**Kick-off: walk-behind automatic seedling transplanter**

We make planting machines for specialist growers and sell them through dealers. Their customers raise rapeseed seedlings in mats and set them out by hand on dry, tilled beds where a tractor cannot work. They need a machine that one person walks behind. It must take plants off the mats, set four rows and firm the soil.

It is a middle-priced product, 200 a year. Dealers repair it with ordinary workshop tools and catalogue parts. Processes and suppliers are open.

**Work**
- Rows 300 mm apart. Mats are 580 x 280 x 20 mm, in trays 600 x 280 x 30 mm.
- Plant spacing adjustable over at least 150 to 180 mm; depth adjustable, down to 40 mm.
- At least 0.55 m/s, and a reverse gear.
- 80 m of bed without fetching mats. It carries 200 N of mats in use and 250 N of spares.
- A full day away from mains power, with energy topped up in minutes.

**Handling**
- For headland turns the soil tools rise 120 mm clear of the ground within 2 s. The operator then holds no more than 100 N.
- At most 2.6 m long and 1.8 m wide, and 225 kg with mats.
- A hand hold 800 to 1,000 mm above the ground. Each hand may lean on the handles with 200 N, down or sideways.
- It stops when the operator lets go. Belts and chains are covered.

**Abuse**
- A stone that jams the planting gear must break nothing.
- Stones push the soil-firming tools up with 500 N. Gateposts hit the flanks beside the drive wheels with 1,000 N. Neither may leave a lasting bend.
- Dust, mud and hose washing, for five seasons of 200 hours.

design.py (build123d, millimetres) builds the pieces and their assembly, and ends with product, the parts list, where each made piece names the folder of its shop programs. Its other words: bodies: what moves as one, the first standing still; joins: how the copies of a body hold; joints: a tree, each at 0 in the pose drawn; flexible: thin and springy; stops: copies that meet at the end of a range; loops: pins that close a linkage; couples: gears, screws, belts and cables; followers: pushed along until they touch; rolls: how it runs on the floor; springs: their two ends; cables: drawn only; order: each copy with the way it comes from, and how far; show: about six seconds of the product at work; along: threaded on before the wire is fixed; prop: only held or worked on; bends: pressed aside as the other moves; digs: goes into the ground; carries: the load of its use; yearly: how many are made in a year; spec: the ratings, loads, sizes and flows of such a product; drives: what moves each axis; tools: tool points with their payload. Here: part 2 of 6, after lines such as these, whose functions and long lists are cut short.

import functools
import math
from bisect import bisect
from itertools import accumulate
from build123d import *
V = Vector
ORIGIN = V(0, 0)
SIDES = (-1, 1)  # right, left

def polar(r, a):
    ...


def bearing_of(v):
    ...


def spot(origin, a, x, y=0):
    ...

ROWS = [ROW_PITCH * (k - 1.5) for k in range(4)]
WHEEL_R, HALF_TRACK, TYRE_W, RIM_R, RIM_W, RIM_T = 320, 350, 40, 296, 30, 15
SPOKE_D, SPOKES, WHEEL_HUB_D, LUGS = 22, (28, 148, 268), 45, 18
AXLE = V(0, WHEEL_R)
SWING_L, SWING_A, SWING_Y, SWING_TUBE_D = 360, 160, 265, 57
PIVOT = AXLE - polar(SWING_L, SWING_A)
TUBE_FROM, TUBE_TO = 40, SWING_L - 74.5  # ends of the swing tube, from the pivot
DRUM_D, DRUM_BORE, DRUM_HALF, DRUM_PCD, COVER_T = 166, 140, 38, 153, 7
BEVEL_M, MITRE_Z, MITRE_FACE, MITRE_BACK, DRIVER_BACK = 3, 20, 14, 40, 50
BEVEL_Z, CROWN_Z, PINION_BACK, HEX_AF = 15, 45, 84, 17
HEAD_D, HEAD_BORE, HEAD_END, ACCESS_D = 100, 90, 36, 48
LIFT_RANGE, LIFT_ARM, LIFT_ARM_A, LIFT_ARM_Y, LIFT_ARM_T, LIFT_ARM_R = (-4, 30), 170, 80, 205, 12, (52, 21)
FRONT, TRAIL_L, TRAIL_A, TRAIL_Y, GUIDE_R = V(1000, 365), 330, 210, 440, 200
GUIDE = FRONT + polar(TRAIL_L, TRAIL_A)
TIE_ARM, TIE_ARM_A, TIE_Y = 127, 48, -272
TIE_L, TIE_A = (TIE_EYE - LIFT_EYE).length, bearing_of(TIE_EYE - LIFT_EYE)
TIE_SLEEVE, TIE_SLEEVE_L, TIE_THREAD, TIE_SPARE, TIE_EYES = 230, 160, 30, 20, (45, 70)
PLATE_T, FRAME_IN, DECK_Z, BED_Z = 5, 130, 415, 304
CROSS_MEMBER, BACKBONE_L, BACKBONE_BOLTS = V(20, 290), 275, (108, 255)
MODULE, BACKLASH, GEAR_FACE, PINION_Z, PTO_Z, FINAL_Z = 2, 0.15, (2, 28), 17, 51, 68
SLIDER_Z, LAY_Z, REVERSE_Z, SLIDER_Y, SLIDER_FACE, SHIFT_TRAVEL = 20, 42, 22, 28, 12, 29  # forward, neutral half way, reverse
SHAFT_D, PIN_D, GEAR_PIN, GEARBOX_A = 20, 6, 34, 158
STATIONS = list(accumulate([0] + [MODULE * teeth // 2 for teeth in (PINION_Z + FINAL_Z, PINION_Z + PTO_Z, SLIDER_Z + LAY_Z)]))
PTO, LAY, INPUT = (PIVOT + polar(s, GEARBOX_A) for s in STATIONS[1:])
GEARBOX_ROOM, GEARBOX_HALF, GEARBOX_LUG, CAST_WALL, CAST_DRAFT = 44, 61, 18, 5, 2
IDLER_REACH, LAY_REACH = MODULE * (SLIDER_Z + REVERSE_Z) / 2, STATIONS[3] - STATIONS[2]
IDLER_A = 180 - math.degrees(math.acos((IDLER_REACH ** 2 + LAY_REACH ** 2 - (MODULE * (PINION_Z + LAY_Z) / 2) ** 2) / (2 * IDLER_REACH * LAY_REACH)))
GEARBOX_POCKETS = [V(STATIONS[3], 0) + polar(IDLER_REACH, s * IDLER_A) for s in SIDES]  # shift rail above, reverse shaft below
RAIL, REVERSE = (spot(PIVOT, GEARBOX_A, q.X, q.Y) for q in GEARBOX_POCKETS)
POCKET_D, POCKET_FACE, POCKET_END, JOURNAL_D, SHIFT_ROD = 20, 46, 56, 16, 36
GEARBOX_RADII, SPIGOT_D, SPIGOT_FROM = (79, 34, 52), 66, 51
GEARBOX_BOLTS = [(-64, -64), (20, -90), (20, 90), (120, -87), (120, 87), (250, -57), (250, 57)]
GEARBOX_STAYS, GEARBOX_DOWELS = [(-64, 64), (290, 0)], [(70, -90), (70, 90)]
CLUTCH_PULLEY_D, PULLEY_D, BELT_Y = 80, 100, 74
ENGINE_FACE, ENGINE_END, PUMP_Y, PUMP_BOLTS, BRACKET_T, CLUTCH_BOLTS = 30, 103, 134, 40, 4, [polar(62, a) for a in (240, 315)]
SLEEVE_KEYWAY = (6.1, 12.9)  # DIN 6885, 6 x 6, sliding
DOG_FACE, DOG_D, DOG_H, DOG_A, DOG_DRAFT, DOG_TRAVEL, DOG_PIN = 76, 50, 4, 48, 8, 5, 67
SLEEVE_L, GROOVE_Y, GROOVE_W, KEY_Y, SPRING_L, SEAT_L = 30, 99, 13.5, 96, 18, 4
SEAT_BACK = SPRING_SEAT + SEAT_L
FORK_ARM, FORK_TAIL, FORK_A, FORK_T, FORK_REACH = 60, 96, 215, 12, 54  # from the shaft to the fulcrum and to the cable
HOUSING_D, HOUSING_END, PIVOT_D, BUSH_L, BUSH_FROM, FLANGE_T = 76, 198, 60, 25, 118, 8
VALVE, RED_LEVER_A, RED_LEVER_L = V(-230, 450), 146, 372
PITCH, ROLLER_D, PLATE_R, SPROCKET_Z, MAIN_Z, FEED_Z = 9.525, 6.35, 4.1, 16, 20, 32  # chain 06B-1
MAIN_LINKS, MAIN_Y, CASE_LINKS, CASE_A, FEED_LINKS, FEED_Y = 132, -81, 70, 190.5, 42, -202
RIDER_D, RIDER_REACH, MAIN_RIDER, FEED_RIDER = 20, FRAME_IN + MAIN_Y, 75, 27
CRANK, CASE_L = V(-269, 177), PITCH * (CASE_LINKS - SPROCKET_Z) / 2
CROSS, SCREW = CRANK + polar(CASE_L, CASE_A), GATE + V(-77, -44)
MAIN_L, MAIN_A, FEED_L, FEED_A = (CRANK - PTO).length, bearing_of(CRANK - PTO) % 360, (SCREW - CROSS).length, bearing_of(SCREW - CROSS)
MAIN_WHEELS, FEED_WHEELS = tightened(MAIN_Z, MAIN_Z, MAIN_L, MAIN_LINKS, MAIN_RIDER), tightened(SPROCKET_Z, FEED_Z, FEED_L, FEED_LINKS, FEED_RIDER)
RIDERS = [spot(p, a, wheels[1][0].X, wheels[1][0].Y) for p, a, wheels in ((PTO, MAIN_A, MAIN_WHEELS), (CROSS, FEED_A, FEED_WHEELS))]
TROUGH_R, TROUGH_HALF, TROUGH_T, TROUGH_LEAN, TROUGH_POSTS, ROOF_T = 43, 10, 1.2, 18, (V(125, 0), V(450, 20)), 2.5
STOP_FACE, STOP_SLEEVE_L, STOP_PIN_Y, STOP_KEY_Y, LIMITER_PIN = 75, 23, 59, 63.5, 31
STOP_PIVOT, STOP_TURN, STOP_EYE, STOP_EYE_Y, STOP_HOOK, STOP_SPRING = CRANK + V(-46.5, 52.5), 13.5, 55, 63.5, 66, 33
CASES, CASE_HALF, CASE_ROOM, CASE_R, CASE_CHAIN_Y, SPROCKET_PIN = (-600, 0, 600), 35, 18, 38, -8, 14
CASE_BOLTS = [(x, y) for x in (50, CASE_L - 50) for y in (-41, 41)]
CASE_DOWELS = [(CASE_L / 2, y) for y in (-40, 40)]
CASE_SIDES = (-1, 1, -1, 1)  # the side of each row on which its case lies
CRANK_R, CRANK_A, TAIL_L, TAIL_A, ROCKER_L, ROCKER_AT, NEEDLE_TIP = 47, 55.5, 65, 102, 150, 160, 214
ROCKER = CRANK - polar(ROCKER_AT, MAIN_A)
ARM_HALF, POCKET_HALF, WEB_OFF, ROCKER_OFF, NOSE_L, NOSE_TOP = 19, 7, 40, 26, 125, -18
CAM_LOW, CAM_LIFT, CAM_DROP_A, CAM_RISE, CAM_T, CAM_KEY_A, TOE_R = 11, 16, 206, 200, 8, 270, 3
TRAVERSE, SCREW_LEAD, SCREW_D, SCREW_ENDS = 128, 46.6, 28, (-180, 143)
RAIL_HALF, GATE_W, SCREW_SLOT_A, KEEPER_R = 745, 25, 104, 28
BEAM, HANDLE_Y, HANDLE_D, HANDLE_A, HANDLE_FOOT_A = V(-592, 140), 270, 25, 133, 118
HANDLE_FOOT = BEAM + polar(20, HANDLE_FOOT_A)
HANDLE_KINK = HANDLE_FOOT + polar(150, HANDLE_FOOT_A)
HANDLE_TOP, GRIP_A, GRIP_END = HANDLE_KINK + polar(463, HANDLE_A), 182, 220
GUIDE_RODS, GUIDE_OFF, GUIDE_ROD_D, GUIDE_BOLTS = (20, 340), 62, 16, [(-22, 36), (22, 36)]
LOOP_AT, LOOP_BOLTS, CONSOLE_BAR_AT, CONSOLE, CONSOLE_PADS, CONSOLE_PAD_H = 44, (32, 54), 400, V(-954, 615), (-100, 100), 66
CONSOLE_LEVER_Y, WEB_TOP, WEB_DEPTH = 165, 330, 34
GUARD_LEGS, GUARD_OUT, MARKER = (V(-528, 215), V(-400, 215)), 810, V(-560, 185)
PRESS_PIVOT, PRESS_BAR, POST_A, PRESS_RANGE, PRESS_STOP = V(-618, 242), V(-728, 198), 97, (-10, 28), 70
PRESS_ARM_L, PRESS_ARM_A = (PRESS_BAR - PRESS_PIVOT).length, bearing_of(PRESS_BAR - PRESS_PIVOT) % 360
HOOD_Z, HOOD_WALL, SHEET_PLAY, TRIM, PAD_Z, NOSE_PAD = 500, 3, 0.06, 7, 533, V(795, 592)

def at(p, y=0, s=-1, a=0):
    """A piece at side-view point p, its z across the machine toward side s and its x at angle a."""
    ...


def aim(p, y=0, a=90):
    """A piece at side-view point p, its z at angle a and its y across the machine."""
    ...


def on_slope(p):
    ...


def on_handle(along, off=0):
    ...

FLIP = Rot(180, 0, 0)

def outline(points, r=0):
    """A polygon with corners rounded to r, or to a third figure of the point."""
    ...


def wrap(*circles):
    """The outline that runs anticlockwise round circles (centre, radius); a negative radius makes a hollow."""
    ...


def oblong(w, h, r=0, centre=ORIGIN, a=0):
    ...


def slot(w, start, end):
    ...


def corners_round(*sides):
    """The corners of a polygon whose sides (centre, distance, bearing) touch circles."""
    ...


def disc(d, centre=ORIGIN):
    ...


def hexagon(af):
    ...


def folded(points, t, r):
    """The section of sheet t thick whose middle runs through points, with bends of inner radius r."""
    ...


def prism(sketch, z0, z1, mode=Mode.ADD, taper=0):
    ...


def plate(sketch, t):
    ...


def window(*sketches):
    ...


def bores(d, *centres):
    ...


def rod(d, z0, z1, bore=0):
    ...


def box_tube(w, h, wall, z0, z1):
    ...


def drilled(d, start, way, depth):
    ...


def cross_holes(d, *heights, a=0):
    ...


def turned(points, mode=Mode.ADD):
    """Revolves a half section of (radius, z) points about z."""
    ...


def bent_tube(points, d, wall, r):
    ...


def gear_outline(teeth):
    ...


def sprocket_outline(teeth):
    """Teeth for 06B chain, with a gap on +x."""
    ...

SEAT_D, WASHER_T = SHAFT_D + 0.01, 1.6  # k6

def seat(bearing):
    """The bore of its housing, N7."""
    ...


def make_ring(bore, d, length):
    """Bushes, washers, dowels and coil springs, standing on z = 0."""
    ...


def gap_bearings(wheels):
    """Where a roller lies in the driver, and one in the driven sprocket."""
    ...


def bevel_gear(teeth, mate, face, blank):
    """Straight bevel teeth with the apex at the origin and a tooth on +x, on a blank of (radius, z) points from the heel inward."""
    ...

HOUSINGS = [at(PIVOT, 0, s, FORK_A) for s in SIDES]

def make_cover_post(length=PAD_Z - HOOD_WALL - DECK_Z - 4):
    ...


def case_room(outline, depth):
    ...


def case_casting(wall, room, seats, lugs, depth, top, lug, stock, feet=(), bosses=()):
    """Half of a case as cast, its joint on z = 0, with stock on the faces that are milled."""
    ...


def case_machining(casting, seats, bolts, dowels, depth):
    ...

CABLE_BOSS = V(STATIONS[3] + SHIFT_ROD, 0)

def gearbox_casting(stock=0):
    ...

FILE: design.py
def make_gearbox_half():
    """Packed with grease and closed with liquid gasket, like the planting cases and arms; all bearings are rubber sealed."""
    with BuildPart() as p:
        add(case_machining(gearbox_casting(), [(x, 0) for x in STATIONS], GEARBOX_BOLTS + GEARBOX_STAYS, GEARBOX_DOWELS, GEARBOX_ROOM))
        prism(disc(90) - disc(SPIGOT_D - 0.04), SPIGOT_FROM, GEARBOX_HALF, Mode.SUBTRACT)
        for q in GEARBOX_POCKETS:
            prism(disc(30, q), GEARBOX_ROOM - 1, POCKET_FACE, Mode.SUBTRACT)
            prism(disc(POCKET_D, q), GEARBOX_ROOM, POCKET_END, Mode.SUBTRACT)
        bores(12, CABLE_BOSS)
    return p.part


def make_stay():
    with BuildPart() as p:
        rod(8, -292, 0)
    return p.part


def make_stay_spacer():
    return make_ring(9, 16, FRAME_IN - GEARBOX_LUG)


GEAR_SHAFTS = ["input shaft", "lay shaft", "planting take-off", "output shaft"]
GEARBOX_SEATS = [at(p, s * GEARBOX_ROOM, s) for p in (INPUT, LAY, PTO, PIVOT) for s in SIDES]


def spur_gear(teeth, hub):
    """z = 0 bears on the bearing's inner ring."""
    with BuildPart() as p:
        prism(gear_outline(teeth), *GEAR_FACE)
        rod(26, 0, GEAR_FACE[0])
        rod(hub, GEAR_FACE[1], 43.5, SHAFT_D)
        cross_holes(PIN_D, GEAR_PIN)
    return p.part


def make_pinion():
    return spur_gear(PINION_Z, 28)


def meshing(driver, a, teeth, driven, mate):
    """The bearing of a tooth of the driven gear, when one of the driver's stands at a."""
    line = bearing_of(driven - driver)
    return line + 180 + (180 - (a - line) * teeth) / mate


MESH_A = GEARBOX_A + 180
FINAL_A = MESH_A + 180 / FINAL_Z
LAY_A = meshing(INPUT, MESH_A, SLIDER_Z, LAY, LAY_Z)
IDLER_PINION_A, IDLER_WHEEL_A = meshing(LAY, LAY_A, LAY_Z, REVERSE, PINION_Z), meshing(INPUT, MESH_A, SLIDER_Z, REVERSE, REVERSE_Z)
IDLER_HALF, FINAL_HUB, FINAL_D, FINAL_KEY, FINAL_PIN = GEARBOX_ROOM - 1, 58, 25, 21, 49
GEARS = [at(p, s * y, -s, a) for p, s, y, a in (
    (REVERSE, 1, IDLER_HALF, IDLER_PINION_A), (LAY, -1, GEARBOX_ROOM, MESH_A), (PTO, 1, GEARBOX_ROOM, MESH_A), (REVERSE, -1, IDLER_HALF, IDLER_WHEEL_A),
    (LAY, 1, GEARBOX_ROOM, LAY_A), (PTO, -1, GEARBOX_ROOM, MESH_A), (PIVOT, 1, GEARBOX_ROOM, FINAL_A))]
REVERSE_FACE = [IDLER_HALF + SLIDER_Y - SHIFT_TRAVEL - k * SLIDER_FACE for k in (1, 0)]
REVERSE_PIN, SLIDER_L, SHIFT_GROOVE = 15, SLIDER_FACE + 14, (29, SLIDER_FACE + 3, SLIDER_FACE + 9.4)  # the groove's diameter, from, to


def make_lay_wheel():
    return spur_gear(LAY_Z, 36)


def make_take_off_wheel():
    with BuildPart() as p:
        add(spur_gear(PTO_Z, 36))
        bores(18, *(polar(32, 30 + 60 * k) for k in range(6)))
    return p.part


def make_final_wheel():
    """The key carries the torque; the pin only keeps the wheel in its place."""
    with BuildPart() as p:
        prism(gear_outline(FINAL_Z), *GEAR_FACE)
        rod(40, GEAR_FACE[1], FINAL_HUB, FINAL_D)
        bores(25, *(polar(43, 22.5 + 45 * k) for k in range(8)))
        window(oblong(FINAL_D / 2 + 3.3, 8, 0, V(FINAL_D / 4 + 1.65, 0)))  # DIN 6885, 8 x 7
        cross_holes(PIN_D, FINAL_PIN, a=90)
    return p.part


def make_reverse_wheel():
    with BuildPart() as p:
        prism(gear_outline(REVERSE_Z), *REVERSE_FACE)
        rod(28, 0, REVERSE_FACE[0], SHAFT_D)
        cross_holes(PIN_D, REVERSE_PIN)
    return p.part


def sliding_keyway():
    window(oblong(SLEEVE_KEYWAY[1], SLEEVE_KEYWAY[0], 0, V(SLEEVE_KEYWAY[1] / 2, 0)))


def make_sliding_pinion():
    """Drives the lay wheel forward, runs free half way along its key, and drives the reverse wheel at the far end."""
    with BuildPart() as p:
        prism(gear_outline(SLIDER_Z), 0, SLIDER_FACE)
        rod(34, SLIDER_FACE, SLIDER_L, SHAFT_D + 0.06)
        prism(disc(40) - disc(SHIFT_GROOVE[0]), *SHIFT_GROOVE[1:], Mode.SUBTRACT)
        sliding_keyway()
    return p.part


SHIFT_Y = SLIDER_Y - sum(SHIFT_GROOVE[1:]) / 2


def make_shift_fork():
    rail = polar(IDLER_REACH, -IDLER_A)
    with BuildPart() as p:
        plate(wrap((rail, 18), ((SHIFT_ROD, 0), 8), (spot(ORIGIN, 180 - IDLER_A, 2, 18), 4.2)), 6)
        window(slot(SHIFT_GROOVE[0] + 0.3, ORIGIN, -rail))
        bores(27.2, rail)
        bores(6, (SHIFT_ROD, 0))
    return p.part


def make_shift_hub():
    """Its ends stop on the gearbox's halves, in forward and in reverse."""
    return make_ring(POCKET_D + 0.03, 27, 2 * POCKET_FACE - SHIFT_TRAVEL)


def make_shift_rail():
    with BuildPart() as p:
        shaft(0.5 - POCKET_END, POCKET_END - 0.5, POCKET_D - 0.04)
    return p.part


SHIFT_NAME = "push-pull cable 7, travel 30, with bulkhead fitting M12 and sealed rod M6"
SHIFT_END, SHIFT_FITTING = INPUT + polar(SHIFT_ROD, GEARBOX_A), 55


def make_shift_fitting():
    with BuildPart() as p:
        rod(12, -14, SHIFT_FITTING)
        prism(hexagon(17), 0, 8)
        drilled(6.1, (0, 0, -14), (0, 0, 1), 14 + SHIFT_FITTING - 8)
    return p.part


def make_shift_rod():
    return make_ring(0, 6, SHIFT_Y + 3 + GEARBOX_HALF + 15)


def shaft(z0, z1, d=SHAFT_D):
    turned([(0, z0), (d / 2 - 1, z0), (d / 2, z0 + 1), (d / 2, z1 - 1), (d / 2 - 1, z1), (0, z1)])


KEY_SEATS = {4: 2.5, 6: 3.5, 8: 4}  # DIN 6885: width, depth in the shaft


def keyway(z, length=22, w=6, d=SHAFT_D):
    extrude(Plane.YZ.offset(d / 2 - KEY_SEATS[w]) * oblong(w, length, w / 2 - 0.01, V(0, z)), amount=w, mode=Mode.SUBTRACT)


SLIDER_KEY = (1, 50)  # its middle and length


def make_input_shaft():
    """On every gearbox shaft z is the machine's y."""
    with BuildPart() as p:
        shaft(-56, BELT_Y + 28)
        keyway(*SLIDER_KEY)
        cross_holes(PIN_D, BELT_Y + 19)
    return p.part


def make_reverse_shaft():
    with BuildPart() as p:
        shaft(1 - POCKET_END, POCKET_END - 1, JOURNAL_D - 0.04)
        shaft(0.2 - IDLER_HALF, IDLER_HALF - 0.2)
        cross_holes(PIN_D, IDLER_HALF - GEAR_PIN)
        cross_holes(PIN_D, REVERSE_PIN - IDLER_HALF, a=IDLER_PINION_A - IDLER_WHEEL_A)
    return p.part


def make_lay_shaft():
    with BuildPart() as p:
        shaft(-56, 56)
        cross_holes(PIN_D, GEAR_PIN - GEARBOX_ROOM)
        cross_holes(PIN_D, GEARBOX_ROOM - GEAR_PIN, a=MESH_A - LAY_A)
    return p.part


LIMITER_A, DOG_SPROCKET_A = (MAIN_A + a for a in gap_bearings(MAIN_WHEELS))


def make_take_off_shaft():
    with BuildPart() as p:
        shaft(MAIN_Y - LIMITER_PIN - 8, 56)
        cross_holes(PIN_D, *(s * (GEARBOX_ROOM - GEAR_PIN) for s in SIDES))
        cross_holes(PIN_D, MAIN_Y - LIMITER_PIN, a=MESH_A - LIMITER_A)
    return p.part


def make_torque_limiter():
    """Slips at 30 N m, or 200 N at a needle. Its sprocket sets the plant spacing: 18, 20, 22 or 24 teeth, each with its chain, give 186, 168, 152 or 140."""
    with BuildPart() as p:
        plate(sprocket_outline(MAIN_Z), 5.3)
        turned([(0, -8), (22.5, -8), (22.5, 14), (20, 16), (0, 16)])  # linings and disc springs
        prism(hexagon(36), 16, 24)
        rod(36, 24, LIMITER_PIN + 7, SHAFT_D)
        cross_holes(PIN_D, LIMITER_PIN)
    return p.part


DOG_LAG = DOG_A + 0.2  # from a driving dog to the one that it pushes


def make_output_shaft():
    with BuildPart() as p:
        shaft(-DOG_FACE, DOG_FACE)
        shaft(-GEARBOX_ROOM, GEARBOX_ROOM, FINAL_D)
        keyway(GEARBOX_ROOM - FINAL_KEY, 36, 8, FINAL_D)
        cross_holes(PIN_D, GEARBOX_ROOM - FINAL_PIN, a=90)
        cross_holes(PIN_D, -DOG_PIN, DOG_PIN, a=FINAL_A - SWING_A - DOG_LAG)
    return p.part


# ==== Dog clutches: one for each wheel and one for the planting drive


def dog_outlines():
    """Three dogs at their roots. Their flanks are radial at half height, and lean enough to cancel their own friction; 24 degrees of play let them in on the run."""
    wide = (DOG_H + 0.3) / 2 * math.tan(math.radians(DOG_DRAFT))
    dog = outline([*(spot(ORIGIN, -DOG_A / 2, r, -wide) for r in (16, DOG_D / 2 - 0.5)), V(DOG_D / 2 - 0.5, 0), *(spot(ORIGIN, DOG_A / 2, r, wide) for r in (DOG_D / 2 - 0.5, 16))], 1.5)
    return [Rot(0, 0, 120 * k) * dog for k in range(3)]


def dogs(root, way):
    for dog in dog_outlines():
        add(Pos(0, 0, root) * Rot(90 - 90 * way, 0, 0) * Solid.extrude_taper(dog, (0, 0, DOG_H), DOG_DRAFT))


def make_dog_hub():
    """z = 0 is the face that carries the dogs."""
    back = GEARBOX_ROOM + 12 - DOG_FACE
    with BuildPart() as p:
        turned([(10, back), (13, back), (13, back + 6), (18, back + 6), (18, -4), (DOG_D / 2, -4), (DOG_D / 2, 0), (10, 0)])
        dogs(0, 1)
        cross_holes(PIN_D, DOG_PIN - DOG_FACE)
    return p.part


DOGS = [*(at(PIVOT, s * DOG_FACE, s, SWING_A) for s in SIDES), at(CRANK, -STOP_FACE, 1, CRANK_A)]
DOG_HUBS = [at(PIVOT, s * DOG_FACE, s, SWING_A + DOG_LAG) for s in SIDES]
DOG_SHAFTS, SLEEVE_LENGTHS = ["right half shaft", "left half shaft", "centre crank"], (SLEEVE_L, SLEEVE_L, STOP_SLEEVE_L)


def dog_teeth():
    return Pos(0, 0, MAIN_Y + STOP_FACE) * Rot(0, 0, CRANK_A - DOG_LAG - DOG_SPROCKET_A) * sprocket_outline(MAIN_Z)


def make_dog_sprocket():
    """Runs loose on the crank shaft. Its hub lies on the crank web, which holds it back when the sleeve is drawn off."""
    back = STOP_FACE - (ROWS[2] - WEB_OFF - 6) + 0.1
    with BuildPart() as p:
        extrude(dog_teeth(), amount=2.65, both=True)
        turned([(0, back), (18, back), (18, MAIN_Y + STOP_FACE), (DOG_D / 2, MAIN_Y + STOP_FACE), (DOG_D / 2, 0), (0, 0)])
        dogs(0, 1)
        bores(SHAFT_D + 0.1)
    return p.part


def dog_sleeve(length):
    turned([(10.05, DOG_H + 0.3), (DOG_D / 2, DOG_H + 0.3), (DOG_D / 2, length), (10.05, length)])
    dogs(DOG_H + 0.3, -1)
    sliding_keyway()


SLEEVE_GROOVE = (34, GROOVE_Y - DOG_FACE + 4.05 - GROOVE_W, GROOVE_Y - DOG_FACE + 4.05)  # diameter, from, to


def make_dog_sleeve():
    """Its groove is wide, so that it can ride on the dogs' tops when the lever is let go."""
    with BuildPart() as p:
        dog_sleeve(SLEEVE_L)
        prism(disc(DOG_D + 2) - disc(SLEEVE_GROOVE[0]), *SLEEVE_GROOVE[1:], Mode.SUBTRACT)
    return p.part


def make_stop_sleeve():
    with BuildPart() as p:
        dog_sleeve(STOP_SLEEVE_L)
        drilled(7.98, (-DOG_D / 2, 0, STOP_FACE - STOP_PIN_Y), (1, 0, 0), 20)
    return p.part


def make_stop_fork():
    """Sprung into the path of the sleeve's pin when the cable is let go: its ramp draws the dogs apart, and its hook parks the needles at the top of their path. y is the distance from the machine's middle."""
    side, top, back = CASE_HALF + PLATE_T + 0.1, STOP_PIN_Y + 4 - DOG_TRAVEL, STOP_EYE_Y + 5.5
    with BuildPart() as p:
        plate(outline([(-8, side), (8, side), (16, side + 8), (24, side + 8), (24, top + 6), (STOP_HOOK - 32, top + 6), (STOP_HOOK - 10, top), (STOP_HOOK, top), (STOP_HOOK, side + 8), (STOP_HOOK + 9, side + 8), (STOP_HOOK + 9, back), (14, back), (8, side + 25), (-8, side + 25)], 1), 12)
        drilled(8.1, (0, 0, 0), (0, 1, 0), back)
        bores(3, (STOP_EYE, STOP_EYE_Y))
    return p.part


STOP_PLACE = Location(Plane((STOP_PIVOT.X, 0, STOP_PIVOT.Y), x_dir=(0, 0, -1), z_dir=(-1, 0, 0)))


def make_stop_lug():
    foot = STOP_EYE_Y - CASE_HALF - PLATE_T
    with BuildPart() as p:
        prism(wrap((ORIGIN, 10), ((14, foot), 0), ((-14, foot), 0)), -PLATE_T, 0)
        bores(8.4)
    return p.part


def make_clutch_spring():
    return make_ring(26, 30, SPRING_L)


def make_spring_seat():
    """Its boss bears on the bearing's inner ring only."""
    with BuildPart() as p:
        turned([(10.1, 0), (15.5, 0), (15.5, SEAT_L - 1), (13, SEAT_L - 1), (13, SEAT_L), (10.1, SEAT_L)])
    return p.part


def make_clutch_fork():
    """A yoke round the pivot housing, whose two pins draw the sleeve evenly."""
    with BuildPart() as p:
        plate(disc(100) + oblong(18, 2 * FORK_REACH, 3) + oblong(FORK_ARM + 7, 10, 2, V(-FORK_ARM / 2 - 3.5, 0)) + wrap((ORIGIN, 16), ((FORK_TAIL, 0), 6)), FORK_T)
        bores(HOUSING_D + 6)
        bores(4, (FORK_TAIL, 0))
        cross_holes(7.98, 0, a=90)
        drilled(8.1, (-FORK_ARM, -10, 0), (0, 1, 0), 20)
    return p.part


def make_pin_pad():
    """Squeezed between yoke and housing, it keeps the pin's hole shut."""
    with BuildPart() as p:
        extrude(Plane.XZ * (disc(HOUSING_D + 6) - disc(HOUSING_D)), amount=14, both=True)
        prism(oblong(22, 28, 4), 0, HOUSING_D, Mode.INTERSECT)
        bores(7.7)
    return p.part


FORK_PLACES = [q * Pos(0, 0, GROOVE_Y) for q in HOUSINGS]
FORK_PINS = [q * Rot(90 * s, 0, 0) for q in FORK_PLACES for s in SIDES]


# ==== Swing arms
PIVOT_END, HEAD_FROM, RING_GROOVE = SWING_Y - DRIVER_BACK, LIFT_ARM_Y + LIFT_ARM_T / 2 - SWING_Y, (58, BUSH_FROM - 1.8, BUSH_FROM - 0.2)  # diameter, from, to


def make_pivot_tube():
    """z is the distance from the machine's middle. Like all seats of the swing arm, these are bored after welding."""
    start, inner, outer, r, half = BUSH_FROM - 5, SEAT_BACK, PIVOT_END, seat(6004) / 2, PIVOT_D / 2
    with BuildPart() as p:
        turned([(22, start), (half - 1, start), (half, start + 1), (half, outer - 1), (half - 1, outer), (22, outer), (r, outer - 1), (r, outer - 12), (18, outer - 12), (18, inner + 12), (r, inner + 12), (r, start + 1)])
        prism(disc(PIVOT_D + 2) - disc(RING_GROOVE[0]), *RING_GROOVE[1:], Mode.SUBTRACT)
    return p.part


def make_pivot_ring():
    with BuildPart() as p:
        rod(RING_GROOVE[0] + 4.6, 0, 1.5, RING_GROOVE[0])
        window(oblong(10, 6, 0, V(PIVOT_D / 2, 0)))
    return p.part


def tube_socket(shoulder):
    """The swing tube stops on a shoulder; opposite lies the way in for the boring bar."""
    drilled(SWING_TUBE_D + 0.2, (shoulder, 0, 0), (1, 0, 0), 20)
    drilled(ACCESS_D + 4, (0, 0, 0), (1, 0, 0), 100)
    drilled(ACCESS_D, (0, 0, 0), (-1, 0, 0), 100)


def make_swing_head():
    with BuildPart() as p:
        rod(HEAD_D, HEAD_FROM, HEAD_END, HEAD_BORE)
        tube_socket(TUBE_FROM)
    return p.part


HEADS = [at(PIVOT, s * SWING_Y, s, SWING_A) for s in SIDES]
HUBS = [at(AXLE, s * SWING_Y, s, SWING_A + 180) for s in SIDES]
ARMS = [aim(PIVOT, s * SWING_Y, SWING_A) for s in SIDES]


def make_swing_tube():
    r, bore, front, rear = SWING_TUBE_D / 2, seat(204) / 2, MITRE_BACK + 14, SWING_L - PINION_BACK - 14
    with BuildPart() as p:
        turned([(24, TUBE_FROM), (r, TUBE_FROM), (r, TUBE_TO), (24, TUBE_TO), (bore, TUBE_TO - 0.5), (bore, rear), (22.5, rear), (22.5, front), (bore, front), (bore, TUBE_FROM + 0.5)])
    return p.part


DRUM_SCREWS = [polar(DRUM_PCD / 2, 45 + 90 * k) for k in range(4)]


def make_hub_drum():
    with BuildPart() as p:
        rod(DRUM_D, -DRUM_HALF, DRUM_HALF, DRUM_BORE)
        tube_socket(SWING_L - TUBE_TO)
        for q in DRUM_SCREWS:
            for s in SIDES:
                drilled(6, (q.X, q.Y, s * DRUM_HALF), (0, 0, -s), 14)
    return p.part


def make_hub_cover():
    with BuildPart() as p:
        turned([(26.5, -2), (DRUM_BORE / 2 - 0.55, -2), (DRUM_BORE / 2 - 0.05, -1.5), (DRUM_BORE / 2 - 0.05, 0), (DRUM_D / 2, 0), (DRUM_D / 2, COVER_T - 1), (DRUM_D / 2 - 1, COVER_T), (40, COVER_T), (32, 19), (20, 19), (20, 15), (seat(6205) / 2, 15), (seat(6205) / 2, -1.5)])
        bores(6.6, *DRUM_SCREWS)
    return p.part


COVERS = [q * turn * Pos(0, 0, DRUM_HALF) for q in HUBS for turn in (FLIP, Location())]


def make_lift_lever():
    with BuildPart() as p:
        plate(wrap((ORIGIN, LIFT_ARM_R[0]), ((LIFT_ARM, 0), LIFT_ARM_R[1])), LIFT_ARM_T)
        window(wrap(((74, 0), 19), ((128, 0), 10)))
        bores(PIVOT_D + 0.4)
        bores(25, (LIFT_ARM, 0))
        drilled(PIN_D, (LIFT_ARM, -30, 0), (0, 1, 0), 60)
    return p.part


def make_lift_beam():
    with BuildPart() as p:
        rod(25, TIE_Y - 18, LIFT_ARM_Y + 12)
        cross_holes(PIN_D, TIE_Y - 9, -LIFT_ARM_Y, LIFT_ARM_Y)
    return p.part


def make_half_shaft():
    with BuildPart() as p:
        shaft(DOG_FACE + 1, SWING_Y - 22, SHAFT_D)
        turned([(9.98, DOG_FACE), (11, DOG_FACE), (11, SEAT_BACK - 2), (9.98, SEAT_BACK - 2)], Mode.SUBTRACT)  # the sleeve slides here
        keyway(KEY_Y)
        cross_holes(PIN_D, PIVOT_END + 8)
    return p.part


def mitre_gear(back):
    return bevel_gear(MITRE_Z, MITRE_Z, MITRE_FACE, [(18, 35), (18, back - 1), (13, back - 1), (13, back)])


def make_driving_mitre_gear():
    with BuildPart() as p:
        add(mitre_gear(DRIVER_BACK))
        bores(SHAFT_D)
        cross_holes(PIN_D, DRIVER_BACK - 8)
    return p.part


def make_driven_mitre_gear():
    with BuildPart() as p:
        add(Rot(0, 0, 180 / MITRE_Z) * mitre_gear(MITRE_BACK))
        window(hexagon(HEX_AF + 0.1))
    return p.part


SHAFT_TURNS = [q * Rot(0, 0, 90 * s) for q, s in zip(ARMS, SIDES)]


def make_arm_shaft():
    with BuildPart() as p:
        prism(hexagon(HEX_AF), 22, SWING_L - 56)
    return p.part


ARM_SEATS = [q * Pos(0, 0, z) for q in SHAFT_TURNS for z in (MITRE_BACK, SWING_L - PINION_BACK - 14)]


def make_arm_bearing_inner():
    with BuildPart() as p:
        rod(29, 0, 14)
        window(hexagon(HEX_AF - 0.04))
    return p.part


def make_bevel_pinion():
    with BuildPart() as p:
        add(bevel_gear(BEVEL_Z, CROWN_Z, 16, [(16, 70), (16, PINION_BACK - 1), (14, PINION_BACK - 1), (14, PINION_BACK)]))
        window(hexagon(HEX_AF + 0.1))
    return p.part


def make_crown_wheel():
    with BuildPart() as p:
        add(bevel_gear(CROWN_Z, BEVEL_Z, 16, [(62, 33), (24, 35)]))
        rod(46, 3, 35, 30)
        cross_holes(8, 11)
    return p.part


CROWNS = [q * Rot(0, 0, 180) for q in HUBS]
WHEEL_PIN = 332 - SWING_Y


def make_axle():
    with BuildPart() as p:
        shaft(-DRUM_HALF - 15, 113, 25)
        rod(30, -DRUM_HALF, DRUM_HALF)
        cross_holes(8, 11, WHEEL_PIN)
    return p.part


# ==== Drive wheels


def make_wheel_hub():
    with BuildPart() as p:
        turned([(13, 59), (22, 59), (22.5, 59.5), (22.5, 110.5), (22, 111), (13, 111), (12.55, 110.5), (12.55, 59.5)])
        cross_holes(8, WHEEL_PIN)
    return p.part


def make_spoke():
    with BuildPart() as p:
        rod(SPOKE_D, WHEEL_HUB_D / 2, RIM_R - RIM_T - 0.25, SPOKE_D - 4)
    return p.part


def make_spoke_plate():
    with BuildPart() as p:
        plate(wrap(*(c for k in range(3) for c in ((polar(165, 120 * k), 12), (polar(260, 120 * k + 60), -195)))), 3)
        bores(WHEEL_HUB_D + 0.4)
    return p.part


def make_wheel_rim():
    with BuildPart() as p:
        with BuildSketch(Plane.XZ):
            with Locations((RIM_R - RIM_T / 2, 0)):
                RectangleRounded(RIM_T, RIM_W, 2.25)
                RectangleRounded(RIM_T - 3, RIM_W - 3, 0.75, mode=Mode.SUBTRACT)
        revolve(axis=Axis.Z)
    return p.part


def make_tyre():
    tread, half = WHEEL_R - 6, TYRE_W / 2
    with BuildPart() as p:
        turned([(RIM_R + 0.05, -RIM_W / 2), (RIM_R + 4, -half, 2), (tread, 3 - half, 8), (tread, half - 3, 8), (RIM_R + 4, half, 2), (RIM_R + 0.05, RIM_W / 2)])
        with PolarLocations(WHEEL_R - 10.2, LUGS, start_angle=10):
            add(Solid.extrude(Pos(0, 0, 3 - half) * outline([(-10, -12), (10, -7, 3), (10, 7, 3), (-10, 12)]), (0, 0, TYRE_W - 6)))
    return p.part


# ==== Hydraulic lift
RAM_NAME = "hydraulic cylinder 32/20 x 100, single-acting on its rod side, with breather, eyes 16 and 25, port G 1/4, 180 bar"


def make_ram_barrel():
    with BuildPart() as p:
        plate(wrap((ORIGIN, 16), ((24, -14), 0), ((24, 14), 0)), 23.6)
        extrude(Plane.YZ.offset(23) * disc(42), amount=195)
        drilled(20.1, (218, 0, 0), (-1, 0, 0), 182)
        with Locations((45, 0, 22), (185, 0, 22)):
            Cylinder(10, 18)  # breather and port
        bores(16.2)
    return p.part

def make_ram_rod():
    with BuildPart() as p:
        plate(disc(44), 24)
        extrude(Plane.YZ * disc(20), amount=-220)
        bores(25.2)
    return p.part


PUMP_NAME = "hydraulic gear pump 1.2 cc with 0.4 l tank, relief valve 140 bar and coupling half"


def make_pump():
    with BuildPart() as p:
        prism(oblong(44, 102, 21.9), 0, 10)
        prism(oblong(66, 56, 14), 0, 62)
        prism(oblong(50, 50, 10, V(-52, 0)), 30, 62)  # tank
        rod(41.8, -4, 0)
        drilled(12.2, (0, 0, -4), (0, 0, 1), 20)
        prism(disc(24.2), 6, 16, Mode.SUBTRACT)  # room for the driving gear
        for s in SIDES:
            drilled(9, (0, s * PUMP_BOLTS, 0), (0, 0, 1), 11)
    return p.part


def make_pump_shaft():
    jaws = ENGINE_END + 2 - PUMP_Y
    with BuildPart() as p:
        turned([(0, 15.9), (12, 15.9), (12, 6.1), (6, 6.1), (6, -6), (22, -6), (22, jaws), (16, jaws), (16, jaws + 12), (0, jaws + 12)])
        for s in SIDES:
            prism(oblong(60, 20, 0, V(0, s * 16)), jaws, jaws + 10, Mode.SUBTRACT)
    return p.part


VALVE_NAME = "rotary hydraulic valve 3/3, sprung to the middle, where the pump runs to tank, with load check and lowering throttle, G 1/4"


def make_lift_valve():
    floor = DECK_Z + 4 - VALVE.Y
    with BuildPart() as p:
        prism(oblong(36, 52, 4, V(0, floor + 26)), 16, 78)
        prism(oblong(66, 10, 0, V(0, floor + 5)), 38, 62)
        drilled(20.1, (0, 0, 16), (0, 0, 1), 40)
        for s in SIDES:
            drilled(6.6, (s * 26, floor, 50), (0, 1, 0), 11)
    return p.part


def make_valve_spindle():
    with BuildPart() as p:
        rod(20, 0, 55)
        plate(oblong(32, 20, 2, V(6, 0)), 24)
        cross_holes(8, 0)
        drilled(8.4, (22, 0, 0), (-1, 0, 0), 20)
        drilled(12.1, (22, 0, 0), (-1, 0, 0), 17.5)  # the lever's full shank takes the bending here
    return p.part


KNOB_AT = RED_LEVER_L - 30
LEVER_THREADS = ((-9, 2), (KNOB_AT - 15.5, KNOB_AT))


def make_valve_lever():
    with BuildPart() as p:
        shaft(-9, KNOB_AT, 8)
        rod(12, 4.5, KNOB_AT - 18)
    return p.part


def make_red_knob():
    with BuildPart() as p:
        turned([(6.2, -45), (9.5, -45), (12, 5, 20), (19, 22, 10), (17, 40, 8), (0, 40), (0, 3), (4, 3), (4, -15), (4.2, -15), (4.2, -18), (6.2, -18)])
    return p.part


# ==== Outrigger and guide wheels
ROCK_BOLT_Y = 225


def make_rock_shaft():
    with BuildPart() as p:
        rod(35, -300, 300, 27)
        cross_holes(9, -ROCK_BOLT_Y, ROCK_BOLT_Y, a=90)
    return p.part


def make_outrigger_bar():
    with BuildPart() as p:
        box_tube(40, 40, 2, 153, TRAIL_Y + 22)
        cross_holes(9, ROCK_BOLT_Y, a=90)
    return p.part


SLIDE_BOLTS = (TRAIL_L - 85, TRAIL_L - 42)


def make_trailing_arm():
    with BuildPart() as p:
        box_tube(40, 30, 2, 20, TRAIL_L - 22)
        cross_holes(9, *SLIDE_BOLTS)
    return p.part


TRAILS = [aim(FRONT, s * TRAIL_Y, TRAIL_A) for s in SIDES]


def make_axle_slide():
    with BuildPart() as p:
        prism(oblong(35, 25, 2), TRAIL_L - 105, TRAIL_L + 20)
        cross_holes(9, *SLIDE_BOLTS)
        cross_holes(20, TRAIL_L, a=90)
    return p.part


def make_guide_axle():
    with BuildPart() as p:
        shaft(HALF_TRACK - 58, TRAIL_Y + 12.5, 19.95)
        rod(28, HALF_TRACK + 45.2, TRAIL_Y - 12.5)
        cross_holes(PIN_D, HALF_TRACK - 50.2)
    return p.part


GUIDE_NAME = "implement wheel with block tyre 4.00-8, 400 x 100, bore 20, 200 kg"


def make_guide_tyre():
    with BuildPart() as p:
        turned([(112, -38), (124, -38), (150, -54, 30), (GUIDE_R - 4, -42, 22), (GUIDE_R - 4, 42, 22), (150, 54, 30), (124, 38), (112, 38)])
        for z, start in ((-25, 6), (0, 0), (25, 6)):
            with PolarLocations(GUIDE_R - 6.4 - abs(z) / 10, 30, start_angle=start + 90):
                with Locations((0, 0, z)):
                    Box(12, 31, 19)  # tread blocks
    return p.part


GUIDES = [at(GUIDE, s * HALF_TRACK, s) for s in SIDES]


def make_guide_rim():
    half = [(23.5, 44), (27, 44), (27, 24), (52, 22), (62, 14), (102, 14), (108, 42), (128, 44), (124, 38), (112, 38)]
    with BuildPart() as p:
        turned([(r, s * z) for s in SIDES for r, z in half[::-s]])
        with PolarLocations(82, 4, start_angle=25):
            add(Solid.extrude(Pos(0, 0, -21) * hexagon(13), (0, 0, 42)))  # rim bolts
    return p.part


def make_tie_lever():
    with BuildPart() as p:
        plate(wrap((ORIGIN, 35), ((TIE_ARM, 0), 15)), 10)
        window(oblong(40.3, 40.3, 2, a=TRAIL_A - TIE_ARM_A))
        bores(8, (TIE_ARM, 0))
    return p.part


def tie_eye(bore, r, length):
    with BuildPart() as p:
        plate(wrap((ORIGIN, r), ((length, -10), 0), ((length, 10), 0)), 10)
        bores(bore)
    return p.part


def make_rear_tie_eye():
    return tie_eye(25.3, 22, TIE_EYES[0])


def make_front_tie_eye():
    return tie_eye(10.3, 15, TIE_EYES[1])


def tie_rod(length):
    with BuildPart() as p:
        turned([(0, -length), (8, -length), (8, -1.5), (6.5, 0), (0, 0)])  # M16 at z = 0
    return p.part


def make_rear_tie_rod():
    return tie_rod(TIE_SLEEVE + TIE_THREAD - TIE_EYES[0])


def make_front_tie_rod():
    return tie_rod(TIE_L - TIE_EYES[1] - TIE_SLEEVE - TIE_SLEEVE_L + TIE_THREAD)


def make_tie_sleeve():
    """Both threads are right-handed: the length is set in whole turns, with the front eye off its screw."""
    with BuildPart() as p:
        prism(hexagon(24), 0, TIE_SLEEVE_L)
        drilled(16, (0, 0, 0), (0, 0, 1), 42)
        drilled(16, (0, 0, TIE_SLEEVE_L), (0, 0, -1), 42)
    return p.part


# ==== Rear frame and handle


def case_plate(front, rear):
    """Carries a planting case, its rocker and the gate rail; the shafts enter from below."""
    cradle = [(*tuple(on_slope(V(s, n)))[:2], 0) for s, n in ((-18, 8), (-3, 8), (-3, -6.5), (18, -6.5))]
    with BuildPart() as p:
        plate(outline([(-632, 153), (-606, 100), (-455, 84), (-300, 112), *front, *cradle, *rear], 6), PLATE_T)
        window(oblong(40.4, 40.4, 3, BEAM, HANDLE_FOOT_A), *(slot(w, q, q - V(0, 90)) for q, w in ((CROSS, 23), (CRANK, 34))))
        bores(9, *(spot(CROSS, CASE_A - 180, *q) for q in CASE_BOLTS))
        bores(20.4, ROCKER)
    return p.part


def make_centre_case_plate():
    with BuildPart() as p:
        add(case_plate([(-160, 142), (-92, 175), (-92, 312), (-277, 312), (-326, 242), (-420, 220)], [(-497, 180), (-535, 166), (-580, 178)]))
        bores(11, *((-x, CROSS_MEMBER.Y) for x in BACKBONE_BOLTS))
        bores(6.6, STOP_PIVOT, spot(PTO, MAIN_A, TROUGH_POSTS[1].X, TROUGH_POSTS[1].Y))
        window(oblong(80, 56, 15, V(-180, 228)))
    return p.part


def make_side_case_plate():
    with BuildPart() as p:
        add(case_plate([(-92, 176), (-92, 208), (-112, 224), (-385, 228)], [(-535, 230), (-582, 206)]))
        bores(16.4, *GUARD_LEGS)
        bores(32.4, MARKER)
        window(oblong(90, 50, 12, V(-395, 160), CASE_A), oblong(70, 40, 12, V(-185, 188), CASE_A))
    return p.part


SIDE_PLATE_Y = CASES[2] - CASE_HALF - PLATE_T / 2


def make_rear_beam():
    with BuildPart() as p:
        box_tube(40, 40, 2.5, -SIDE_PLATE_Y - 8, SIDE_PLATE_Y + 8)
    return p.part


def make_gate_rail():
    with BuildPart() as p:
        plate(folded([(-1.5, 32), (-1.5, -5), (41.5, -5), (41.5, -22)], 3, 3), 2 * RAIL_HALF)
        with Locations(*[(0, 0, y) for y in ROWS]):
            Box(42, 80, GATE_W, mode=Mode.SUBTRACT)  # the needles pass here
    return p.part


def make_rocker_post():
    with BuildPart() as p:
        rod(20, ROCKER_OFF + 5.1, ROWS[2] - CASE_HALF)
        drilled(8, (0, 0, ROCKER_OFF + 5.1), (0, 0, 1), 20)
    return p.part


ROW_SIDES = list(zip(ROWS, CASE_SIDES))
BRACKET_FOOT, BRACKET_A = V((BEAM - SCREW).length, 0), bearing_of(BEAM - SCREW)
KEEPERS = [polar(KEEPER_R, SCREW_SLOT_A + s * 100) for s in SIDES]


def make_screw_bracket(bore=seat(6004)):
    with BuildPart() as p:
        plate(wrap((ORIGIN, 36), (BRACKET_FOOT, 36)), 12)
        bores(bore)
        bores(6, *(q.rotate(Axis.Z, -BRACKET_A) for q in KEEPERS))
        window(oblong(40.2, 40.2, 3, BRACKET_FOOT, HANDLE_FOOT_A - BRACKET_A), oblong(40, SHAFT_D + 1, 0, polar(20, SCREW_SLOT_A - BRACKET_A), SCREW_SLOT_A - BRACKET_A))  # the screw enters by the slot
    return p.part


SCREW_SEATS = [at(SCREW, y + s * 6, -1, BRACKET_A) for y, s in zip(SCREW_ENDS, SIDES)]
WASHER_NAME = "large washer ISO 7093 M6"
KEEPER_SEATS = [at(SCREW + q, y + s * 12, s) for y, s in zip(SCREW_ENDS, SIDES) for q in KEEPERS]  # over the bearings' outer rings, against the platform's thrust


def handle_path():
    return [q - HANDLE_FOOT for q in (HANDLE_FOOT, HANDLE_KINK, HANDLE_TOP, HANDLE_TOP + polar(GRIP_END, GRIP_A))]


def make_handle_tube():
    return bent_tube(handle_path(), HANDLE_D, 2.5, 50)


def make_handle_web():
    """Ties the handle tube to the back of the rear beam, and stiffens it past its kink."""
    half, kink = HANDLE_D / 2, lambda off: HANDLE_KINK + polar(off / math.cos(math.radians(HANDLE_A - HANDLE_FOOT_A) / 2), (HANDLE_A + HANDLE_FOOT_A) / 2 + 90)
    foot = [(*tuple(spot(BEAM, HANDLE_FOOT_A, x, y))[:2], r) for x, y, r in ((20, half, 0), (20, 20, 0), (-18, 20, 0), (-18, 32, 4), (20, half + WEB_DEPTH, 10))]
    with BuildPart() as p:
        plate(outline([(*tuple(on_handle(WEB_TOP, -half))[:2], 0), (*tuple(kink(half))[:2], 50 - half), *foot, kink(half + WEB_DEPTH), on_handle(WEB_TOP - 10, -half - 14)], 6), 3)
        window(oblong(9, 16, 2, on_handle(CONTROL_AT, -half), HANDLE_A))  # for the gear lever's bolt
        bores(120, PRESS_PIVOT + polar(PRESS_STOP, PRESS_ARM_A) + polar(52, HANDLE_FOOT_A + 90))  # the press stop's screw passes here
    return p.part


def make_grip():
    ribs = [q for z in range(-108, -14, 12) for q in ((15.5, z), (17, z + 2), (17, z + 7), (15.5, z + 9))]
    with BuildPart() as p:
        turned([(12.1, -120), (19, -120), (19, -115), (15.5, -113), *ribs, (18, -6), (18, 5, 3), (0, 5), (0, 0), (12.1, 0)])
    return p.part


def make_loop_socket():
    with BuildPart() as p:
        box_tube(32, 32, 3, -22, 68)
        cross_holes(HANDLE_D, 0)
        cross_holes(6.6, *LOOP_BOLTS, a=90)
    return p.part


LOOP_FOOT = HANDLE_TOP + polar(LOOP_AT, GRIP_A)
LOOP_SOCKETS = [aim(LOOP_FOOT, s * HANDLE_Y, GRIP_A - 90) for s in SIDES]


def loop_path():
    half = [(0, 14), (0, 195), (-170, 259)]
    return [V(x, s * HANDLE_Y, z) for s in SIDES for x, z in half[::-s]]


def make_loop_handle():
    with BuildPart() as p:
        add(bent_tube(loop_path(), HANDLE_D, 2, 50))
        for z in LOOP_BOLTS:
            drilled(6.6, (0, -400, z), (0, 1, 0), 800)
    return p.part


def make_guide_bracket():
    with BuildPart() as p:
        plate(outline([(-12, HANDLE_D / 2, 0), (40, HANDLE_D / 2, 0), (32, 46), (-32, 46), (-32, 24)], 4), 6)
        bores(6, *GUIDE_BOLTS)
    return p.part


GUIDE_PLACES = [(at(on_handle(along), s * HANDLE_Y, 1, HANDLE_A), s) for s in SIDES for along in GUIDE_RODS]


def make_guide_block():
    with BuildPart() as p:
        plate(outline([(-32, 27), (32, 27), (32, 46), (14, 78), (-14, 78), (-32, 46)], 5), 15)
        bores(GUIDE_ROD_D + 0.2, (0, GUIDE_OFF))
        bores(6.6, *GUIDE_BOLTS)
    return p.part


BLOCK_SEATS = [q * Pos(*c, s * 18) * Rot(90 - 90 * s, 0, 0) for q, s in GUIDE_PLACES for c in GUIDE_BOLTS]


def guard_path():
    half = (GUARD_LEGS[1] - GUARD_LEGS[0]).length / 2
    return [V(s * half, 0, z) for s in SIDES for z in (SIDE_PLATE_Y - 6, GUARD_OUT)[::-s]]


def make_rail_guard():
    return bent_tube(guard_path(), 16, 1.5, 36)


def make_marker_tube():
    # The stub for a row marker, which is not fitted; its eye, quadrant and lever stand fast
    with BuildPart() as p:
        rod(32, 486, 745, 28)
    return p.part


def make_marker_eye():
    with BuildPart() as p:
        plate(wrap((ORIGIN, 24), ((56, 0), 21)), 6)
        bores(32.4)
        bores(20, (56, 0))
    return p.part


def make_marker_quadrant():
    with BuildPart() as p:
        plate(wrap((ORIGIN, 26), (polar(62, 178), 10), ((-66, -42), 6), ((-48, -66), 6), ((-12, -48), -18)), 10)
        bores(32.4)
        bores(9, (-52, -26), (-52, -46))
        drilled(6, polar(80, 178), polar(-1, 178), 24)
    return p.part


def make_marker_lever():
    with BuildPart() as p:
        turned([(0, 62), (3, 62), (3, 72), (4, 72), (4, 100), (7, 100), (10, 142, 5), (0, 142)])
    return p.part


def make_console_bar():
    with BuildPart() as p:
        box_tube(25, 25, 2, -HANDLE_Y - 12, HANDLE_Y + 12)
    return p.part


CONSOLE_BAR = on_handle(CONSOLE_BAR_AT, -HANDLE_D)


def make_console_bracket():
    top = CONSOLE_PAD_H - HOOD_WALL
    with BuildPart() as p:
        extrude(Plane.YZ * folded([(-140, -16), (top - 1.5, -16), (top - 1.5, 10)], 3, 3), amount=100, both=True)
        prism(outline([(14, 70), (-14, 70), (-14, 30), (-45, -15), (-90, -112), (-74, -134), (-40, -88), (-26, -122), (25, -110), (25, -10), (14, 30)], 4), -30, 30, Mode.INTERSECT)
        window(oblong(25.4, 25.4, 2, CONSOLE_BAR - CONSOLE, HANDLE_A))
        bores(9, (-8, -102), (12, -98))
        drilled(8.7, (0, top, 0), (0, -1, 0), 3)
    return p.part


def make_console_nut():
    with BuildPart() as p:
        rod(11, 0, 4)
        rod(8.7, -0.9, 0, 6)
    return p.part


PRESS_LUG_T = 12


def make_press_lug():
    ends = [PRESS_ARM_A - turn for turn in PRESS_RANGE]
    with BuildPart() as p:
        plate(wrap((ORIGIN, 14), (polar(PRESS_STOP + 3, ends[1] - 4), 12), (polar(PRESS_STOP + 3, sum(ends) / 2), 13), (polar(PRESS_STOP + 3, ends[0] + 4), 12)), PRESS_LUG_T)
        bores(10)
        with BuildSketch():
            SlotArc(Edge.make_three_point_arc(*(polar(PRESS_STOP, a) for a in (ends[0] - 0.1, sum(ends) / 2, ends[1] + 0.1))), 8.5)
        extrude(amount=PRESS_LUG_T, both=True, mode=Mode.SUBTRACT)
    return p.part


PRESS_LUG_OUT = HANDLE_Y + HANDLE_D / 2 + PRESS_LUG_T


# ==== Planting cases and chains
CASE_SEATS = [(0, 0), (CASE_L, 0)]


def planting_room():
    return case_room(wrap(*((q, CASE_R - 5.5) for q in CASE_SEATS)), CASE_ROOM)


def planting_casting(stock=0):
    return case_casting(wrap(*((q, CASE_R) for q in CASE_SEATS)), planting_room(), CASE_SEATS, CASE_BOLTS + CASE_DOWELS, CASE_ROOM, CASE_HALF, CASE_HALF, stock)


def make_case_half():
    return case_machining(planting_casting(), CASE_SEATS, CASE_BOLTS, CASE_DOWELS, CASE_ROOM)


CASE_WAYS = (-1, 1, 1)  # the side of each case toward which its sprockets' hubs point
CRANK_SHAFTS = ["right crank", "centre crank", "left crank"]
FEED_PINION_A, FEED_WHEEL_A = (FEED_A + a for a in gap_bearings(FEED_WHEELS))
SPROCKETS = [*(at(p, y + s * CASE_CHAIN_Y, s, CRANK_A + 90) for p in (CRANK, CROSS) for y, s in zip(CASES, CASE_WAYS)), at(CROSS, FEED_Y, -1, FEED_PINION_A), at(SCREW, FEED_Y, -1, FEED_WHEEL_A)]
SPROCKET_BODIES = [*CRANK_SHAFTS, *["cross shaft"] * 4, "traverse screw"]


def make_chain_rider():
    """Bears on the slack run."""
    with BuildPart() as p:
        rod(RIDER_D, RIDER_REACH - 7, RIDER_REACH + 6)
        rod(16, 0, RIDER_REACH)
        drilled(8, (0, 0, 0), (0, 0, 1), 20)
    return p.part


RIDER_SEATS = [at(q, y - RIDER_REACH, 1) for q, y in zip(RIDERS, (MAIN_Y, FEED_Y))]
TROUGH, TROUGH_UP = at(PTO, MAIN_Y, -1, MAIN_A), polar(1, -90 - TROUGH_LEAN)  # x runs to the rear and y down; the case is pushed up into its place aslant


def trough_corners(r):
    """Round the bottom and up both ends of the main chain's case."""
    front, rear = ORIGIN, V(MAIN_L, 0)
    return corners_round((rear, TROUGH_R, -90), *((rear, r, a) for a in (-TROUGH_LEAN, 18, 54, 90)), *((front, r, a) for a in (126, 180 - TROUGH_LEAN)), (front, TROUGH_R, 270))


def make_chain_case_side():
    with BuildPart() as p:
        plate(outline(trough_corners(TROUGH_R), 8), TROUGH_T)
        window(*(slot(w, V(x, 0), V(x, 0) + TROUGH_UP * 80) for x, w in ((0, 48), (MAIN_RIDER + 6, 28), (MAIN_L - ROCKER_AT, 24), (MAIN_L, DOG_D + 4))))
    return p.part


def make_chain_case_band():
    with BuildPart() as p:
        corners = trough_corners(TROUGH_R - TROUGH_T / 2)
        plate(folded([corners[0] - TROUGH_UP, *corners[1:-1], corners[-1] - TROUGH_UP], TROUGH_T, 6), 2 * (TROUGH_HALF - TROUGH_T))
    return p.part


def make_front_case_post():
    return make_cover_post(RIDER_REACH - TROUGH_HALF)


def make_rear_case_post():
    return make_cover_post(-MAIN_Y - CASE_HALF - PLATE_T - TROUGH_HALF)


TROUGH_SEATS = [TROUGH * Pos(TROUGH_POSTS[0].X, TROUGH_POSTS[0].Y, RIDER_REACH), TROUGH * Pos(TROUGH_POSTS[1].X, TROUGH_POSTS[1].Y, MAIN_Y + CASE_HALF + PLATE_T) * FLIP]


def make_chain_roof():
    """Closes the case from above; two tongues reach to the side plate."""
    start, end = trough_corners(TROUGH_R)[-1].X, trough_corners(TROUGH_R)[0].X
    with BuildPart() as p:
        prism(oblong(end - start, 2 * TROUGH_HALF + 2, 3, V((start + end) / 2, 0)) + [oblong(30, RIDER_REACH, 0, V(x, RIDER_REACH / 2)) for x in (30, 200)], 0, ROOF_T)
    return p.part


GUARD_T, GUARD_IN, GUARD_WAY, GUARD_SCREWS = 3, FEED_Y + 8, 340, [spot(BEAM, HANDLE_FOOT_A, -34, y) for y in (-8, 8)]


def guard_corners(grow=0):
    """Round the feed chain, from the top of the rear beam to its underside."""
    sides = [(SCREW, 58 + grow, a) for a in (208, 163, 118, 73, 28)] + [(SCREW, 66 + grow, -5)] + [(CROSS, 34 + grow, a) for a in (-62, -107, -152)]
    return corners_round((BEAM, 23, HANDLE_FOOT_A), *sides, (BEAM, -30, HANDLE_FOOT_A))


def make_feed_guard():
    tail = [spot(BEAM, HANDLE_FOOT_A, x, y) for x, y in ((-46, 18), (-22, 18), (-22, -22), (23, -22))]
    with BuildPart() as p:
        prism(outline([*guard_corners(2)[:-2], *tail], 2), 0, GUARD_T)
        window(slot(23, CROSS, CROSS - polar(80, GUARD_WAY)), slot(9, *(RIDERS[1] + polar(off, FEED_A + 90) for off in (-3, 7))))  # the rider slides in to tighten the feed chain
        bores(6.6, *GUARD_SCREWS)
    return p.part


def make_feed_guard_band():
    with BuildPart() as p:
        prism(folded(guard_corners(), TROUGH_T, 6), FEED_Y - RIDER_REACH - GUARD_IN, 0)
    return p.part


def make_guard_lug():
    with BuildPart() as p:
        prism(oblong(24, 32, 0, spot(BEAM, HANDLE_FOOT_A, -32), HANDLE_FOOT_A), -6, 0)
        bores(6, *GUARD_SCREWS)
    return p.part


GUARD_PLACE = at(ORIGIN, FEED_Y - RIDER_REACH)


CROSS_END, CROSS_D = CASES[2] + CASE_ROOM + 12, SHAFT_D - 0.05
CROSS_SEATS = [(SEAT_D if y == 0 else SHAFT_D, *sorted(y + s * (CASE_ROOM + z) for z in (0, 12))) for y in CASES for s in SIDES]  # diameter, from, to


def make_cross_shaft():
    """Bearings and sprockets slide along it; only the six seats are full, and the outer ones are the smaller."""
    with BuildPart() as p:
        rod(CROSS_D, -CROSS_END, CROSS_END)
        for d, z0, z1 in CROSS_SEATS:
            rod(d, z0, z1)
        cross_holes(PIN_D, *(y + s * (CASE_CHAIN_Y + SPROCKET_PIN) for y, s in zip(CASES, CASE_WAYS)))
        cross_holes(PIN_D, FEED_Y - SPROCKET_PIN, a=CRANK_A + 90 - FEED_PINION_A)
    return p.part


def make_centre_crank_shaft():
    web = ROWS[2] - WEB_OFF
    with BuildPart() as p:
        shaft(-web - 7, web + 7)
        cross_holes(PIN_D, -web, CASE_CHAIN_Y + SPROCKET_PIN, web, a=90)
        keyway(-STOP_KEY_Y)
    return p.part


def make_side_crank_shaft():
    web = ROWS[3] + WEB_OFF - CASES[2]
    with BuildPart() as p:
        shaft(web - 7, CASE_ROOM + 12, SEAT_D)
        cross_holes(PIN_D, web, CASE_CHAIN_Y + SPROCKET_PIN)
    return p.part


# ==== Planting arms: crank and rocker


def make_crank_web():
    with BuildPart() as p:
        plate(wrap((ORIGIN, 18), ((CRANK_R, 0), 13)), 12)
        bores(SHAFT_D + 0.03)
        bores(12, (CRANK_R, 0))
        cross_holes(PIN_D, 0, a=90)
        drilled(4, (CRANK_R, -20, 0), (0, 1, 0), 40)
    return p.part


def make_crank_pin():
    """A cross pin clocks it to the web and a key clocks the cam to it. z = 0 is the web's outer face."""
    with BuildPart() as p:
        shaft(0, WEB_OFF + 6 + POCKET_HALF + 8, 12)
        keyway(WEB_OFF + 6, CAM_T, 4, 12)
        cross_holes(4, 6)
    return p.part
